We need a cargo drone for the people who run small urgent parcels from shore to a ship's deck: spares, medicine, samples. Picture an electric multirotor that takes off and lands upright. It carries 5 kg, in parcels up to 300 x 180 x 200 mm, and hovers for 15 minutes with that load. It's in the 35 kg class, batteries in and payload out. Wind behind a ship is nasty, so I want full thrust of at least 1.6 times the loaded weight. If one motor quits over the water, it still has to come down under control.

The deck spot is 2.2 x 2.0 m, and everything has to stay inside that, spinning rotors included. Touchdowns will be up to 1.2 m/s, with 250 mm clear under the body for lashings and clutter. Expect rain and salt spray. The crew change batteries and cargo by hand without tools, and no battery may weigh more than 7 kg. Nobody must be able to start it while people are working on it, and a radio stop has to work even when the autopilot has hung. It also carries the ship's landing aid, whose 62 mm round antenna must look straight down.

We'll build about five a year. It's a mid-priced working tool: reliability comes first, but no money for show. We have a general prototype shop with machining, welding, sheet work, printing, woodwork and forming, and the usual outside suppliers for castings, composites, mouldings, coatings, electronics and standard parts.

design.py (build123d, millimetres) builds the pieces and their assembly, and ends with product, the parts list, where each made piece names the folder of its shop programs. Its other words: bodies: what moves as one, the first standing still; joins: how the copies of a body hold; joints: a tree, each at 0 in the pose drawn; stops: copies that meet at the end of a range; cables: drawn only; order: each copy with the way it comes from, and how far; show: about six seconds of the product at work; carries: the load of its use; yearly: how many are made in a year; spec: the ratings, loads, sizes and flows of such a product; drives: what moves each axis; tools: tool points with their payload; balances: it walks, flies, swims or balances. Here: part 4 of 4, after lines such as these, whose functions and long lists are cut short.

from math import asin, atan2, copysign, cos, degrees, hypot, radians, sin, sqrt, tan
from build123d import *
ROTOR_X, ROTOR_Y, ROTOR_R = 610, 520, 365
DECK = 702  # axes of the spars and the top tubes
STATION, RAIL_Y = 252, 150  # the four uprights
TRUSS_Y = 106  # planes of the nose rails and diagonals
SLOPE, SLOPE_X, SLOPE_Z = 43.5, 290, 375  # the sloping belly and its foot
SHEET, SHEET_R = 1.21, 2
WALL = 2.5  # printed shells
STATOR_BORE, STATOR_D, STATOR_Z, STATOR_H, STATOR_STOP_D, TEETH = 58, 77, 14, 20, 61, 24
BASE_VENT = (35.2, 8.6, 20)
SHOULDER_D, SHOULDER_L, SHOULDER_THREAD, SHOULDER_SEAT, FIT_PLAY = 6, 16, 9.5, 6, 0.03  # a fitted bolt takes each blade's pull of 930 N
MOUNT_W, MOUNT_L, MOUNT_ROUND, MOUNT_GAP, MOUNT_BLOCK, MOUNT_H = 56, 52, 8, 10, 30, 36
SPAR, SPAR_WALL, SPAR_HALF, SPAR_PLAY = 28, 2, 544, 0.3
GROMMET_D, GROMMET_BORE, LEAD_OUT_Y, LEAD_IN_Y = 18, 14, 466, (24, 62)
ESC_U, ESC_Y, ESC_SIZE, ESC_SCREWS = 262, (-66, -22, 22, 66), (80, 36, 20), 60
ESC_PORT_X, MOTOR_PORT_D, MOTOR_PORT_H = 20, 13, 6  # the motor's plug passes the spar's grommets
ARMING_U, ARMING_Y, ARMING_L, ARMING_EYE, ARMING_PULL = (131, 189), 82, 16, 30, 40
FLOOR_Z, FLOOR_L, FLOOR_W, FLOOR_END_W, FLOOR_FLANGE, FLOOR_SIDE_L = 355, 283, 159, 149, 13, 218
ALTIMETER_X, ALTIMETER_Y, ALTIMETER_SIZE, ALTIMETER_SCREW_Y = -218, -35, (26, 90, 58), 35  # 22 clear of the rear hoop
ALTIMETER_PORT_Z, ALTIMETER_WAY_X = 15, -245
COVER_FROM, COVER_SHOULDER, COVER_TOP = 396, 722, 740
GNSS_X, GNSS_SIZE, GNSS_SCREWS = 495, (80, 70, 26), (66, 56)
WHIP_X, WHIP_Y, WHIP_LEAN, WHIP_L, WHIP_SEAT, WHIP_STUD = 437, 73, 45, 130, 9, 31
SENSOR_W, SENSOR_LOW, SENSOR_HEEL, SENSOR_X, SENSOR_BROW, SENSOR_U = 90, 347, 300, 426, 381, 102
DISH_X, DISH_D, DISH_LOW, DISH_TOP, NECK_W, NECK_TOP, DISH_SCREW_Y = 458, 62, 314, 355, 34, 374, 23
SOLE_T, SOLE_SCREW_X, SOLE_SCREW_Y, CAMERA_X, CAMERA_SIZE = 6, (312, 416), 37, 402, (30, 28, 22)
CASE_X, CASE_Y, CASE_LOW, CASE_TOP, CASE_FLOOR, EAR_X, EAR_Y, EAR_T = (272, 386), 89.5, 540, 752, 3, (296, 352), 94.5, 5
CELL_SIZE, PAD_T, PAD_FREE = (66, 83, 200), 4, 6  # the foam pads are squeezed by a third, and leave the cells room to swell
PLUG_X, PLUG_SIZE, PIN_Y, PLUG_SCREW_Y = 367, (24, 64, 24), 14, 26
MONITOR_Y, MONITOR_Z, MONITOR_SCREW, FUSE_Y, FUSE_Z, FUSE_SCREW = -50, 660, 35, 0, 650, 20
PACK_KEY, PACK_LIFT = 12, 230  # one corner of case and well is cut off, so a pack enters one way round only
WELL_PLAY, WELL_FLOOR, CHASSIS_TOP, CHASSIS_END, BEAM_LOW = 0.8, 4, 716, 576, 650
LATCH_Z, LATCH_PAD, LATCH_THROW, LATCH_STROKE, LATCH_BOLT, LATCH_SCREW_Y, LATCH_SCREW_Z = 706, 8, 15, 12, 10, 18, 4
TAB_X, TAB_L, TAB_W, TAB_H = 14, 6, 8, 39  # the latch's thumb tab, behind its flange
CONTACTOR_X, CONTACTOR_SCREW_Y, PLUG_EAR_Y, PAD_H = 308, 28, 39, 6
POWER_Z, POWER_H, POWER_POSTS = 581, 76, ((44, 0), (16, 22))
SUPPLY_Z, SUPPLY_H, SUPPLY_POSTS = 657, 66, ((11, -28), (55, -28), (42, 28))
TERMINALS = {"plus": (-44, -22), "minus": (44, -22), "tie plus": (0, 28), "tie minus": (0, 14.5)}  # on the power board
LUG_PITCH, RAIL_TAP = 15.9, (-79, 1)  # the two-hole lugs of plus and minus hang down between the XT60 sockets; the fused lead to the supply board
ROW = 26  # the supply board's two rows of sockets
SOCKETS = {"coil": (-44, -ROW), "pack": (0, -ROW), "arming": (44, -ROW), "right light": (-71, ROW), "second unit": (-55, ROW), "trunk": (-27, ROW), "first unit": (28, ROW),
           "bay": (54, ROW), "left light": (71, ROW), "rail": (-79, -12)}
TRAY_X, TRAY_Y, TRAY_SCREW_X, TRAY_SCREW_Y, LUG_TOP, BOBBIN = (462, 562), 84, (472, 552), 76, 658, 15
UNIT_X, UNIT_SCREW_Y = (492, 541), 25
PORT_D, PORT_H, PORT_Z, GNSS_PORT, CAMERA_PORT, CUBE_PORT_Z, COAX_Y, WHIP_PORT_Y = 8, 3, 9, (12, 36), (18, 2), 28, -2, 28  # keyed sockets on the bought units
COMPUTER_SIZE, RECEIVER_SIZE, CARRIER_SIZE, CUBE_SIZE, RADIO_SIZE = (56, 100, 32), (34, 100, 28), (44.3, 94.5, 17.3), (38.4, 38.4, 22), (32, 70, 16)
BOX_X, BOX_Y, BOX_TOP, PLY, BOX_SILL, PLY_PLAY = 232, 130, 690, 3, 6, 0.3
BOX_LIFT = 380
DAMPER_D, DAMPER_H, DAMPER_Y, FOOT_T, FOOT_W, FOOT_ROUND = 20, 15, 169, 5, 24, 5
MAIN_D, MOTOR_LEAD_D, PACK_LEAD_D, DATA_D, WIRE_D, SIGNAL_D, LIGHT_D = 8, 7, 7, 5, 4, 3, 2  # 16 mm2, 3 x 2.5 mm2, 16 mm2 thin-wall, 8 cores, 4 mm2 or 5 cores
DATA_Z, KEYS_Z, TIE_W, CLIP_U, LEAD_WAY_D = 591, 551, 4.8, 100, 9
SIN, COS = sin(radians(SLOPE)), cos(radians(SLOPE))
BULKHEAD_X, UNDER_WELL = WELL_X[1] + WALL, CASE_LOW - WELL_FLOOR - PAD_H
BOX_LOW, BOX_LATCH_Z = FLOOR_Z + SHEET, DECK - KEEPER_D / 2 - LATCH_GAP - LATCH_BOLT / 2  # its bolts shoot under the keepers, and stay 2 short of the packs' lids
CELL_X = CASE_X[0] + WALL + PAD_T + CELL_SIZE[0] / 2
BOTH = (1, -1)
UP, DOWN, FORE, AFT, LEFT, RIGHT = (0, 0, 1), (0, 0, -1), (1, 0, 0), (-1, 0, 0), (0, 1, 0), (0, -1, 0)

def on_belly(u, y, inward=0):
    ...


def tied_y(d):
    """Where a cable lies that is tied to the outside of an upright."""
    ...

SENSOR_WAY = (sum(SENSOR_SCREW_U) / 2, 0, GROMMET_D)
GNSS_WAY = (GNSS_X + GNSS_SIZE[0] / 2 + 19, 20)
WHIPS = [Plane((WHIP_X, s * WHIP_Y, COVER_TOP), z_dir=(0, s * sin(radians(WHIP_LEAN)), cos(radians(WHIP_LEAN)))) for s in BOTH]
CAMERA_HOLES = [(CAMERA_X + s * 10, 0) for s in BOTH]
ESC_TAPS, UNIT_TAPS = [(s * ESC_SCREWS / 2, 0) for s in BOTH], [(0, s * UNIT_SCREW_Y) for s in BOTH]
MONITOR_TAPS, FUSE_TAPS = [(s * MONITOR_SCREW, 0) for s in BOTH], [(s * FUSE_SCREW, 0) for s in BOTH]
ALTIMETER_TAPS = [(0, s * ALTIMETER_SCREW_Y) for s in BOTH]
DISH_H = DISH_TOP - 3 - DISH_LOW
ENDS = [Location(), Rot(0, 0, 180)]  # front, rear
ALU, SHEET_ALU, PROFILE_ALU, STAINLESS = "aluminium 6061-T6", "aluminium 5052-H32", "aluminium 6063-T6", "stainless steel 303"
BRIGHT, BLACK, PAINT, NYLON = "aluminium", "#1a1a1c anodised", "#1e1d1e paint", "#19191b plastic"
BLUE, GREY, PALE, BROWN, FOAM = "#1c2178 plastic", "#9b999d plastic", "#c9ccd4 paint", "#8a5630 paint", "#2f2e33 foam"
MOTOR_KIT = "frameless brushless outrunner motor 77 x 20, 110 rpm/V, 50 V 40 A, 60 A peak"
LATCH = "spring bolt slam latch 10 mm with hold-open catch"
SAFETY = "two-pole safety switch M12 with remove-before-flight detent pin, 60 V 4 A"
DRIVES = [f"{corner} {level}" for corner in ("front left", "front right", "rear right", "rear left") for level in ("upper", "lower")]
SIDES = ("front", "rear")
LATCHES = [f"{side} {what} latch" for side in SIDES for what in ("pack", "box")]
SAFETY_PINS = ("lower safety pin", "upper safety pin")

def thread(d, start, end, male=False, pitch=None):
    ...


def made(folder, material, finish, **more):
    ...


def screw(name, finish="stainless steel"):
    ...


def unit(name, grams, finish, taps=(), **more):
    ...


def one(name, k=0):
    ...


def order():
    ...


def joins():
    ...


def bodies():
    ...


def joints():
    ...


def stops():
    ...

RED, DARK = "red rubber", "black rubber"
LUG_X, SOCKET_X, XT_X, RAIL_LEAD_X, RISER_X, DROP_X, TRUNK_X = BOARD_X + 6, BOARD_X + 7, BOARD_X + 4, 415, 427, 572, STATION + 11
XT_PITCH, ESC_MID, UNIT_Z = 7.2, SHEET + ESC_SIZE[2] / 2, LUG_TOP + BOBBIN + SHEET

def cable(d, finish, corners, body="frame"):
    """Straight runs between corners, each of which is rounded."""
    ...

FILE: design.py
def in_end(e, corners):
    return [(ENDS[e] * Pos(corner)).position for corner in corners]


def over_belly(x, y, inward=ESC_MID):
    return on_belly((x - SLOPE_X + inward * SIN) / COS, y, inward)


def from_socket(name, x=RISER_X):
    y, v = SOCKETS[name]
    return [(SOCKET_X, y, SUPPLY_Z + v), (x, y, SUPPLY_Z + v)]


def onto(k, x, y, z, height):
    """Down from z onto a socket on top of the tray's unit k."""
    return [(UNIT_X[k] + x, y, z), (UNIT_X[k] + x, y, UNIT_Z + height + PORT_H)]


def terminal(name):
    return Vector(LUG_X, TERMINALS[name][0], POWER_Z + TERMINALS[name][1])


def motor_lead(s, level, web_y, esc_y):
    """From the winding through a vent of the base and along the spar to the controller."""
    vent, lean, run = ROTOR_Y - BASE_VENT[0], tan(radians(40)), 3.4
    wall, height = SPAR / 2 - SPAR_WALL / 2, lambda h: DECK + level * h
    return [(ROTOR_X, s * vent, height(MOUNT_H + STATOR_Z - 4.5)), (ROTOR_X, s * vent, height(wall + (vent - LEAD_OUT_Y) / lean)), (ROTOR_X, s * (LEAD_OUT_Y - (wall - run) * lean), height(run)),
            (ROTOR_X + 8, s * web_y, height(run)), (DROP_X, s * web_y, height(run)), over_belly(DROP_X, s * esc_y), on_belly(ESC_U + ESC_SIZE[0] / 2 + MOTOR_PORT_H, s * esc_y, ESC_MID)]


def end_harness(e):
    (long, wide, high), (long2, wide2, high2) = ((COMPUTER_SIZE, RECEIVER_SIZE), (CARRIER_SIZE, RADIO_SIZE))[e]
    plug, stud, level, side, mid = UNDER_WELL - 20, UNDER_WELL - 53, UNIT_Z + PORT_Z, -66, GNSS_WAY[1]
    runs = [(MOTOR_LEAD_D, DARK, motor_lead(s, up, web_y, esc_y)) for s in BOTH for up, web_y, esc_y in zip(BOTH, LEAD_IN_Y, ESC_Y[2:])]
    for y in ESC_Y:
        for s, finish in zip(BOTH, (RED, DARK)):
            pole = y + s * XT_PITCH / 2
            runs.append((WIRE_D, finish, [(XT_X, pole, POWER_Z - POWER_H / 2), over_belly(XT_X, pole), on_belly(ESC_U - ESC_SIZE[0] / 2, pole, ESC_MID)]))
        runs.append((SIGNAL_D, DARK, [(SOCKET_X, y, SUPPLY_Z - ROW), (RISER_X + 12, y, SUPPLY_Z - ROW), on_belly(ESC_U + ESC_PORT_X, y, SHEET + ESC_SIZE[2] + PORT_H)]))
    plus, minus = terminal("plus"), terminal("minus")
    runs += [(MAIN_D, RED, [(PLUG_X, PIN_Y, plug), (PLUG_X, PIN_Y, stud), (CONTACTOR_X + 5, 11, stud)]),
             (MAIN_D, RED, [(CONTACTOR_X + 4, -14, stud), (CONTACTOR_X + 34, plus.Y, stud), (LUG_X, plus.Y, plug - 12), plus]),
             (MAIN_D, DARK, [(PLUG_X, -PIN_Y, plug), (PLUG_X, -PIN_Y, plug - 27), (LUG_X, minus.Y, plug - 24), minus]),
             (WIRE_D, DARK, [*from_socket("pack"), (RISER_X, -10, plug + 10), (PLUG_X + PLUG_SIZE[0] / 2, -10, plug + 10)]),
             (SIGNAL_D, RED, [*from_socket("rail", RAIL_LEAD_X), *[(x, RAIL_TAP[0], POWER_Z + RAIL_TAP[1]) for x in (RAIL_LEAD_X, SOCKET_X)]]),
             (SIGNAL_D, DARK, [*from_socket("coil"), (RISER_X - 4, -54, plug + 6), (CONTACTOR_X, -54, plug + 6), (CONTACTOR_X, -21, plug + 6)]),
             (DATA_D, DARK, [from_socket("first unit")[0], (UNIT_X[0] - long / 2 - PORT_H, SOCKETS["first unit"][0], level)]),
             (WIRE_D, DARK, [*from_socket("second unit"), (RISER_X + 25, side, level), (UNIT_X[1], side, level), (UNIT_X[1], -wide2 / 2 - PORT_H, level)]),
             (SIGNAL_D, DARK, [(UNIT_X[0], wide / 2 + PORT_H, level), (UNIT_X[0], -side, level), (UNIT_X[1], -side, level), (UNIT_X[1], wide2 / 2 + PORT_H, level)]),
             (SIGNAL_D, DARK, [(GNSS_X + GNSS_SIZE[0] / 2 + 8, mid, COVER_TOP + 12), (*GNSS_WAY, COVER_TOP + 12), (*GNSS_WAY, COVER_SHOULDER), *onto(0, *GNSS_PORT, COVER_SHOULDER, high)])]
    for s, name in zip(BOTH, ("left light", "right light")):
        y, z = s * (LEAD_IN_Y[1] + 2), DECK + 4
        runs.append((LIGHT_D, DARK, [*from_socket(name), (RISER_X + 40, y, z), (ROTOR_X - 5, y, z), (ROTOR_X, s * TRUSS_Y, z), (ROTOR_X, s * TRUSS_Y, DECK + SPAR / 2 - SPAR_WALL)]))
    if e == 0:
        way_in = lambda y: [on_belly(SENSOR_WAY[0], y, -35), on_belly(SENSOR_WAY[0], y, ESC_MID), over_belly(DROP_X, y)]
        runs += [(SIGNAL_D, DARK, [(CAMERA_X, 0, SENSOR_LOW - SOLE_T), (CAMERA_X, 0, SENSOR_LOW + 10), *way_in(CAMERA_PORT[1]), (DROP_X, CAMERA_PORT[1], COVER_SHOULDER),
                                   *onto(0, *CAMERA_PORT, COVER_SHOULDER, high)]),
                 (SIGNAL_D, DARK, [(DISH_X, 0, DISH_LOW + DISH_H), (DISH_X, 0, NECK_TOP - 9), (SENSOR_X - 20, COAX_Y, NECK_TOP - 9), *way_in(COAX_Y), (DROP_X, COAX_Y, level),
                                   (UNIT_X[1] + long2 / 2 + PORT_H, COAX_Y, level)])]
    else:
        x, z, port = -ALTIMETER_WAY_X, UNIT_Z + CUBE_PORT_Z, (ALTIMETER_SIZE[0] / 2 + PORT_H - ALTIMETER_X, 0, FLOOR_Z - ALTIMETER_PORT_Z)
        runs += [(SIGNAL_D, DARK, [port, (x, 0, port[2]), (x, 0, FLOOR_Z + 13), over_belly(STATION + 16, 0), over_belly(DROP_X, 0), (DROP_X, 0, z),
                                   (UNIT_X[0] + CUBE_SIZE[0] / 2 + PORT_H, 0, z)]),
                 (WIRE_D, DARK, [on_belly(u, ARMING_Y + 3, w) for u, w in zip(sorted(ARMING_U * 2), (ARMING_L, 30, 30, ARMING_L))]),
                 (WIRE_D, DARK, [*from_socket("arming"), (RISER_X, ARMING_Y - 2, POWER_Z - 30), *[on_belly(ARMING_U[1], ARMING_Y - 2, w) for w in (30, ARMING_L)]])]
        for whip, s in zip(WHIPS, BOTH):
            foot = whip.origin - whip.z_dir * (WHIP_STUD - WHIP_SEAT)
            knee = foot - whip.z_dir * 12
            runs.append((SIGNAL_D, DARK, [foot, knee, (UNIT_X[1] - 20, knee.Y, knee.Z), *onto(1, 0, s * WHIP_PORT_Y, knee.Z, high2)]))
    return [cable(d, finish, in_end(e, corners)) for d, finish, corners in runs]


def pack_harness(e):
    """Socket, one block, link, the other block, fuse, socket; the monitor reads each cell.
    Plus and minus run as a close pair, so their field at the compass stays small."""
    face, top, monitor = CELL_X + CELL_SIZE[0] / 2, CASE_LOW + CASE_FLOOR + PLUG_SIZE[2], CASE_X[1] - WALL - 6
    plus, minus, tab, link, main = PLUG_X - 1, PLUG_X - 9.5, 5, CASE_TOP - 10, CASE_TOP - 19
    sense = main - 10
    runs = [(PACK_LEAD_D, RED, [(face, tab, main), (plus, tab, main - 4), (plus, FUSE_Y + tab, FUSE_Z + 32)]),
            (PACK_LEAD_D, RED, [(plus, FUSE_Y + tab, FUSE_Z - 32), (plus, FUSE_Y + tab, top + 30), (plus, PIN_Y, top + 10), (plus, PIN_Y, top)]),
            (PACK_LEAD_D, DARK, [(face, -tab, main), (minus, -tab / 2, main - 13), (minus, FUSE_Y + tab, FUSE_Z + 32), (minus, FUSE_Y + tab, top + 45),
                                 (minus + 2, -PIN_Y, top + 10), (minus + 2, -PIN_Y, top)]),
            (SIGNAL_D, DARK, [(face, -2 * tab, link), (face + 10, -2 * tab, link), (face + 10, 2 * tab, link), (face, 2 * tab, link)]),  # a flat braid of 16 mm2
            (SIGNAL_D, DARK, [(face, -60, sense), (monitor, -60, sense), (monitor, -60, MONITOR_Z + 45)]),
            (SIGNAL_D, DARK, [(face, 30, sense), (monitor - 3, 30, sense), (monitor - 3, -38, sense), (monitor - 3, -38, MONITOR_Z + 45)]),
            (SIGNAL_D, DARK, [(monitor, MONITOR_Y, MONITOR_Z - 45), (monitor, MONITOR_Y, MONITOR_Z - 58), (monitor - 2, 0, top + 12), (monitor - 2, 0, top)])]
    return [cable(d, finish, in_end(e, corners), SIDES[e] + " pack") for d, finish, corners in runs]


def trunks():
    """From end to end, tied to the uprights behind the side panels."""
    def trunk(d, finish, s, z, front, rear):
        return cable(d, finish, [*front, (TRUNK_X, s * tied_y(d), z), (-TRUNK_X, s * tied_y(d), z), *in_end(1, rear[::-1])])

    tie = lambda name, s: [terminal(name), (LUG_X, s * 143, terminal(name).Z)]
    data = lambda s: [*from_socket("trunk", RISER_X - 6), (RISER_X - 6, s * 80, BEAM_LOW - 14), (RISER_X - 16, s * 140, POWER_Z + 20)]
    arming = [*from_socket("arming", RISER_X + 6), (RISER_X + 6, -80, POWER_Z + 20), (RISER_X - 16, -140, POWER_Z)]
    keys = [*[on_belly(ARMING_U[0], ARMING_Y - 2, w) for w in (ARMING_L, 60)], (STATION + 70, 152, POWER_Z - 50)]
    return [*[trunk(MAIN_D, finish, 1, terminal(name).Z, tie(name, 1), tie(name, -1)) for name, finish in (("tie plus", RED), ("tie minus", DARK))],
            trunk(DATA_D, DARK, -1, DATA_Z, data(-1), data(1)), trunk(DATA_D, DARK, -1, KEYS_Z, arming, keys)]


def cables():
    return [run for e in range(2) for run in end_harness(e) + pack_harness(e)] + trunks()


product = {
    "name": "Coaxial eight-rotor cargo drone",
    "yearly": 5,
    "pieces": {
        "Rail": made("rail", ALU, BLACK),
        "Cross tube": made("cross_tube", ALU, BLACK),
        "Upright": made("upright", ALU, BLACK),
        "Nose rail": made("nose_rail", ALU, BLACK),
        "Diagonal": made("diagonal", ALU, BLACK),
        "Top node": made("top_node", ALU, BRIGHT),
        "Bottom node": made("bottom_node", ALU, BRIGHT),
        "Spigot": made("spigot", ALU, BRIGHT),
        "Spigot screw": screw("ISO4762 M6x16"),
        "Tee": made("tee", ALU, BLACK),
        "Tee spacer": made("tee_spacer", ALU, BLACK),
        "Root block": made("root_block", ALU, BLACK),
        "Root cap": made("root_cap", ALU, BRIGHT),
        "Dowel": {"bought": "ISO2338 4x10"},
        "Root screw": screw("ISO7380 M4x12"),
        "Front light": unit("red navigation light 5 V 0.5 W", 5, "#e0281e plastic"),
        "Rear light": unit("white navigation light 5 V 0.5 W", 5, "white plastic"),
        "Spar": made("spar", ALU, BLACK),
        "Grommet": unit("rubber grommet 14 x 18 x 2", 1, "black rubber", material="rubber EPDM"),
        "Spar plug": unit("ribbed plug for square tube 28 x 2", 4, "black plastic", material="LDPE"),
        "Motor mount": made("motor_mount", ALU, BRIGHT),
        "Pod dowel": {"bought": "ISO2338 4x10"},
        "Clamp screw": screw("ISO4762 M3x30"),
        "Motor screw": screw("ISO4762 M4x16"),
        "Motor base": made("motor_base", ALU, BLACK),
        "Stator": unit(MOTOR_KIT, 182, "steel", material="electrical steel M270-35A"),
        "Winding": unit(MOTOR_KIT, 100, "copper", material="copper"),
        "Magnet ring": unit(MOTOR_KIT, 168, PAINT, material="mild steel S235"),
        "Bearing outer ring": {"bought": "BEARING 6001"},
        "Bearing inner ring": {"bought": "BEARING 6001"},
        "Bell": made("bell", ALU, BLACK),
        "Motor shaft": made("motor_shaft", STAINLESS, "stainless steel"),
        "Shaft spacer": made("shaft_spacer", STAINLESS, "stainless steel"),
        "Bearing sleeve": made("bearing_sleeve", STAINLESS, "stainless steel"),
        "Retainer": made("retainer", STAINLESS, "stainless steel"),
        "Retainer screw": screw("ISO7380 M5x10"),
        "Hub": made("hub", ALU, BLACK),
        "Hub screw": screw("ISO4762 M4x12"),
        "Blade dowel": {"bought": "ISO2338 3x10"},
        "Clockwise blade": unit("carbon propeller blade 29 x 9.5 in, clockwise", 42, "#2a2d35 paint"),
        "Anticlockwise blade": unit("carbon propeller blade 29 x 9.5 in, anticlockwise", 42, "#2a2d35 paint"),
        "Hub cap": made("hub_cap", ALU, BLACK),
        "Blade screw": unit("low-head shoulder screw 6 x 16, M5", 6, "black paint", material="stainless steel 304",
                            threads=[thread(5, (0, 0, -SHOULDER_L), (0, 0, -SHOULDER_L - SHOULDER_THREAD), True)]),
        "Panel clamp": made("panel_clamp", "PA12", NYLON),
        "Clamp insert": {"bought": "INSERT M4x6"},
        "Side panel": made("side_panel", "ASA", "#c9ccd4 plastic"),
        "Panel screw": screw("ISO7380 M4x10"),
        "End screw": screw("ISO7380 M3x8"),
        "End insert": {"bought": "INSERT M3x5"},
        "Panel cleat": made("panel_cleat", "PA12", NYLON),
        "Cleat insert": {"bought": "INSERT M4x6"},
        "Cleat screw": screw("ISO7380 M4x8"),
        "Saddle": made("saddle", "PA12", NYLON),
        "Saddle insert": {"bought": "INSERT M4x6"},
        "Front belly": made("front_belly", SHEET_ALU, PALE),
        "Rear belly": made("rear_belly", SHEET_ALU, PALE),
        "Heat sink": made("heat_sink", SHEET_ALU, BLACK),
        "Cooling fins": made("cooling_fins", PROFILE_ALU, BLACK),
        "Belly screw": screw("ISO7380 M4x8"),
        "Speed controller": unit("potted brushless speed controller 12S 80 A with 100 V transistors and capacitors, CAN", 105, BLACK, ESC_TAPS),
        "Controller screw": screw("ISO7380 M3x10"),
        "Arming socket": unit(SAFETY, 12, "nickel", threads=[thread(12, (0, 0, 0), (0, 0, ARMING_L), True, 1)]),
        "Arming nut": {"bought": "ISO4035 M12x1"},
        "Arming plug": unit(SAFETY, 8, "black plastic"),
        "Key ring": unit("split ring 25", 1, "stainless steel", material="stainless spring steel 301"),
        "Tag": made("tag", "fabric", "#9c1428 fabric"),
        "Eyelet": unit("eyelet 5 mm with washer", 0.3, "nickel", material="brass C260", set=True),
        "Sensor mount": made("sensor_mount", "PA12", "#ff3c0a plastic"),
        "Belly grommet": unit("rubber grommet 14 x 18 x 1.2", 1, "black rubber", material="rubber EPDM"),
        "Mount insert": {"bought": "INSERT M4x6"},
        "Mount screw": screw("ISO7380 M4x8"),
        "Brim screw": screw("ISO7380 M3x10"),
        "Brim nut": screw("ISO10511 M3"),
        "Sensor plate": made("sensor_plate", "acetal (POM)", NYLON),
        "Plate screw": screw("TAPPING 2.9x13"),
        "Camera": unit("downward camera module 5 V 1.5 W", 25, NYLON, [(x - CAMERA_X, y) for x, y in CAMERA_HOLES]),
        "Camera screw": screw("ISO7380 M3x12"),
        "Landing antenna": unit("landing aid antenna with radome", 90, "white plastic", threads=[thread(3, (0, s * DISH_SCREW_Y, 0), (0, s * DISH_SCREW_Y, -8)) for s in BOTH]),
        "Antenna screw": screw("ISO7380 M3x8"),
        "Floor": made("floor", SHEET_ALU, BLACK),
        "Floor screw": screw("ISO7380 M4x8"),
        "Altimeter": unit("laser altimeter 5 V 1 W", 90, "#2a1c20 plastic", ALTIMETER_TAPS),
        "Altimeter screw": screw("ISO7380 M3x8"),
        "Floor grommet": unit("split rubber grommet 4 x 9 x 1.2", 0.5, "black rubber", material="rubber EPDM"),
        "Nose": made("nose", "PA12", NYLON),
        "Nose washer": screw("ISO7089 M4"),
        "Nose screw": screw("ISO7380 M4x10"),
        "Front cover": made("front_cover", "PA12", BLUE),
        "Rear cover": made("rear_cover", "PA12", BLUE),
        "Gutter": made("gutter", "PA12", NYLON),
        "Cover screw": screw("ISO7380 M3x30", "black paint"),
        "Satellite receiver": unit("satellite receiver with antenna and compass 5 V 1 W, CAN", 95, NYLON),
        "Receiver screw": screw("TAPPING 2.9x32"),
        "Rod antenna": unit("rod antenna 868 MHz with M6 stud", 15, NYLON, threads=[thread(6, (0, 0, 0), (0, 0, -WHIP_STUD), True)]),
        "Antenna nut": screw("ISO7040 M6"),
        "Cover grommet": unit("split rubber grommet 4 x 9 x 2.5", 0.5, "black rubber", material="rubber EPDM"),
        "Power tie": unit("two crossed cable ties 4.8 x 200", 2, "black plastic", material="PA6"),
        "Signal tie": unit("two crossed cable ties 4.8 x 160", 2, "black plastic", material="PA6"),
        "Cable clip": unit("adhesive cable clip 19 x 19", 1.5, "black plastic", material="PA6"),
        "Chassis": made("chassis", "PA12", NYLON),
        "Left hanger": made("left_hanger", "PA12", NYLON),
        "Right hanger": made("right_hanger", "PA12", NYLON),
        "Chassis insert": {"bought": "INSERT M3x5"},
        "Power board": made("power_board", "FR4", "green"),
        "Supply board": made("supply_board", "FR4", "green"),
        "Board screw": screw("TAPPING 2.9x9.5"),
        "Pack plug": unit("floating blind-mate battery plug 200 A with pilot pins", 60, "yellow plastic"),
        "Contactor": unit("sealed DC contactor 200 A, 300 A peak, 100 V, coil 48 V 3 W", 250, NYLON),
        "Well screw": screw("TAPPING 2.9x9.5"),
        "Latch body": unit(LATCH, 28, BLACK),
        "Latch bolt": unit(LATCH, 17, BLACK, threads=[thread(3, (TAB_X + TAB_L / 2, 0, TAB_H), (TAB_X + TAB_L / 2, 0, TAB_H - 8))]),
        "Latch screw": screw("ISO7380 M4x12"),
        "Latch insert": {"bought": "INSERT M4x6"},
        "Latch knob": made("latch_knob", "PA12", NYLON),
        "Knob screw": screw("ISO7380 M3x12"),
        "Tee nut": unit("pronged tee nut M4 x 6", 2, "stainless steel", material="stainless steel 304", threads=[thread(4, (0, 0, 1), (0, 0, -2 * PLY))]),
        "Tray": made("tray", SHEET_ALU, BLACK),
        "Tray damper": unit("waisted silicone gel mount 10 x 15 M3, 0.6 N/mm in shear", 2, "black rubber",
                            threads=[thread(3, (0, 0, 0), (0, 0, -5), True), thread(3, (0, 0, BOBBIN), (0, 0, BOBBIN - 5))]),
        "Tray screw": screw("ISO7380 M3x5"),
        "Flight controller": unit("flight controller with three inertial units, barometer and two supply inputs 5 V 12 W", 75, "orange plastic", UNIT_TAPS),
        "Radio": unit("control and telemetry radio with stop output 5 V 4 W", 45, BLACK, UNIT_TAPS),
        "Computer": unit("mission computer with heat sink and two supply inputs 5 V 12 W", 170, BLACK, UNIT_TAPS),
        "Landing receiver": unit("landing aid receiver 5 V 5 W", 140, BRIGHT, UNIT_TAPS),
        "Unit screw": screw("ISO7380 M3x8"),
        "Pack case": made("pack_case", "PA12", GREY),
        "Cell pad": made("cell_pad", "foam", "black foam"),
        "Cell block": unit("lithium polymer battery 6S 22.2 V 22 Ah 15C", 2320, "#20242c plastic"),
        "Pack socket": unit("blind-mate battery socket 200 A with pilot contacts", 55, "yellow plastic", [(0, s * PLUG_SCREW_Y) for s in BOTH]),
        "Cell monitor": unit("12S battery protection and monitor board with thermistors, CAN", 60, "green plastic", MONITOR_TAPS),
        "Pack fuse": unit("bolt-down fuse 200 A 58 V in holder", 45, NYLON, FUSE_TAPS),
        "Case screw": screw("ISO10642 M3x8"),
        "Pack lid": made("pack_lid", "PA12", GREY),
        "Lid insert": {"bought": "INSERT M4x6"},
        "Lid screw": screw("ISO7380 M4x10"),
        "Handle": made("handle", "PA12", GREY),
        "Handle insert": {"bought": "INSERT M4x6"},
        "Handle screw": screw("ISO7380 M4x10"),
        "Box floor": made("box_floor", "plywood", BROWN),
        "Box side": made("box_side", "plywood", BROWN),
        "Box end": made("box_end", "plywood", BROWN),
        "Box doubler": made("box_doubler", "plywood", BROWN),
        "Box handle": made("handle", "PA12", GREY),
        "Box insert": {"bought": "INSERT M4x6"},
        "Box washer": screw("ISO7089 M4"),
        "Box screw": screw("ISO7380 M4x12"),
        "Box corner": made("box_corner", ALU, BLACK),
        "Box guide": made("box_guide", "PA12", NYLON),
        "Box keeper": made("box_keeper", "PA12", NYLON),
        "Cargo strap": unit("cam buckle strap 25 mm x 1.2 m", 55, "#16161a fabric", material="fabric"),
        "Gear bracket": made("gear_bracket", ALU, BRIGHT),
        "Bracket screw": screw("ISO4762 M8x16"),
        "Gear damper": unit("vibration mount 20 x 15 M6, rubber", 14, "black rubber", threads=[thread(6, (0, 0, 0), (0, 0, -10), True), thread(6, (0, 0, DAMPER_H), (0, 0, DAMPER_H - 7))]),
        "Foot": made("foot", ALU, BLACK),
        "Hoop bush": made("hoop_bush", ALU, BLACK),
        "Foot screw": screw("ISO7380 M6x12", "black paint"),
        "Foot washer": screw("ISO7089 M6", "black paint"),
        "Sunk foot screw": screw("ISO10642 M6x10", "black paint"),
        "Hoop screw": screw("ISO7380 M6x40", "black paint"),
        "Hoop": made("hoop", ALU, PAINT),
        "Brace": made("brace", ALU, PAINT),
        "Brace pin": made("brace_pin", ALU, BLACK),
        "Skid": made("skid", ALU, PAINT),
        "Toe": made("toe", ALU, PAINT),
        "Skid plug": unit("plug for round tube 30 x 1.5", 2, "black rubber", material="TPE"),
        "Middle sleeve": unit("slit foam tube 30 x 10, 492 long", 55, FOAM, material="foam"),
        "Front sleeve": unit("foam tube 30 x 10, 181 long", 20, FOAM, material="foam"),
        "Rear sleeve": unit("foam tube 30 x 10, 140 long", 16, FOAM, material="foam"),
        "Tape": unit("cloth tape 24 mm", 1, "#16161a fabric", material="fabric"),
    },
    "bodies": bodies(),
    "joins": joins(),
    "joints": joints(),
    "stops": stops(),
    # With 5 kg aboard a rotor hovers at 2650 rpm and 2.6 N m; at 3600 rpm it asks 4.7 N m, and the eight lift 1.8 times the weight.
    "drives": [{"joint": name, "by": [one("Stator", k), one("Magnet ring", k)], "rated": 3.3, "peak": 4.8, "speed": 3600 * 6} for k, name in enumerate(DRIVES)],
    "tools": [{"on": one("Box floor"), "at": [0, 0, BOX_LOW + BOX_SILL + PLY], "payload_kg": 5}],
    "carries": [{"on": [one("Box floor")], "newtons": 100}],  # 5 kg at full thrust
    "balances": True,  # it flies
    # Rails, the same in each end:
    #   44.4 V motors, 73 A in hover with payload, 185 A peak: 12S 22 Ah pack, 200 A fuse, blind-mate plug, contactor, power board (16 mm2); two 16 mm2 ties put both packs in parallel.
    #   44.4 V standby, 3 A: two diodes on the supply board take it from the pack's monitor (by the pilot pins, live as soon as a pack is in) or from the motors' rail (by a lead
    #     that is fused on the power board), so either pack keeps both ends alive. It feeds the converters and the bay's 1 A outlet.
    #   Coil and pre-charge hang on their own pack's pilot pins, ahead of the diodes: a pack that is lifted opens its contactor, and its well stays dead until the next START.
    #   5 V, two converters of 5 A, each with its own fuse. The first feeds the computer (front) or flight controller (rear). The second feeds the landing receiver (front)
    #     or radio (rear) and, through 0.5 A, the lights; the trunk crosses it over to the second supply input of the other end's computer or flight controller.
    # Motors: each has its own 80 A speed controller, fed through an 80 A fuse and an XT60 socket by two 4 mm2 wires and told its speed over CAN; a three-core lead runs through the spar
    #   and plugs into it. The controllers find the rotor's angle from the undriven winding, and let it coast when the rail passes 52 V: there are no encoders, brakes or fans.
    # Sensors: satellite receivers, camera and altimeter take power and give data on one lead to the computer (front) or flight controller (rear); coaxial leads join
    #   the landing antenna to its receiver and the rod antennas to the radio; each pack's monitor reports on CAN through the pilot pins. A trunk joins both ends' CAN, START and STOP.
    # Start: the two tagged pins are pulled while all is still dead. If the monitors read both packs within 0.5 V, the flight controller gives START for 2 s: 47 ohm and a diode charge
    #   the controllers' capacitors, the contactor closes once the rail is up, and the supply board then holds it by itself, so a reset of the flight controller cuts nothing.
    # Stop: the radio's own STOP wire drops that hold in both ends, whatever the flight controller does; coil and pre-charge go off together, and all eight drives are dead.
    #   With the rotors at rest the pins go back in: each opens one pole for each end, ahead of coil and pre-charge.
    "cables": cables(),
    "order": order(),
    "show": [
        {"move": {name: LATCH_STROKE for name in LATCHES}, "seconds": 0.4},
        {"move": {"cargo lift": BOX_LIFT} | {side + " pack lift": PACK_LIFT for side in SIDES}, "seconds": 1.2},
        {"move": {"cargo lift": 0} | {side + " pack lift": 0 for side in SIDES}, "seconds": 1.2},
        {"move": {name: 0 for name in LATCHES}, "seconds": 0.3},
        {"move": {name: ARMING_PULL for name in SAFETY_PINS}, "seconds": 0.4},
        {"move": {name: 360 for name in DRIVES}, "seconds": 1.2, "steady": True},
        {"move": {name: 1800 for name in DRIVES}, "seconds": 2.2, "steady": True},
    ],
    "spec": {"grams": 35000, "volts": 44.4, "watts": 6500, "run_hours": 0.25,
             "loads": [{"on": one("Motor mount", k), "newtons": 200, "way": list(UP)} for k in range(0, 8, 2)]},  # a pair of rotors at full thrust
}
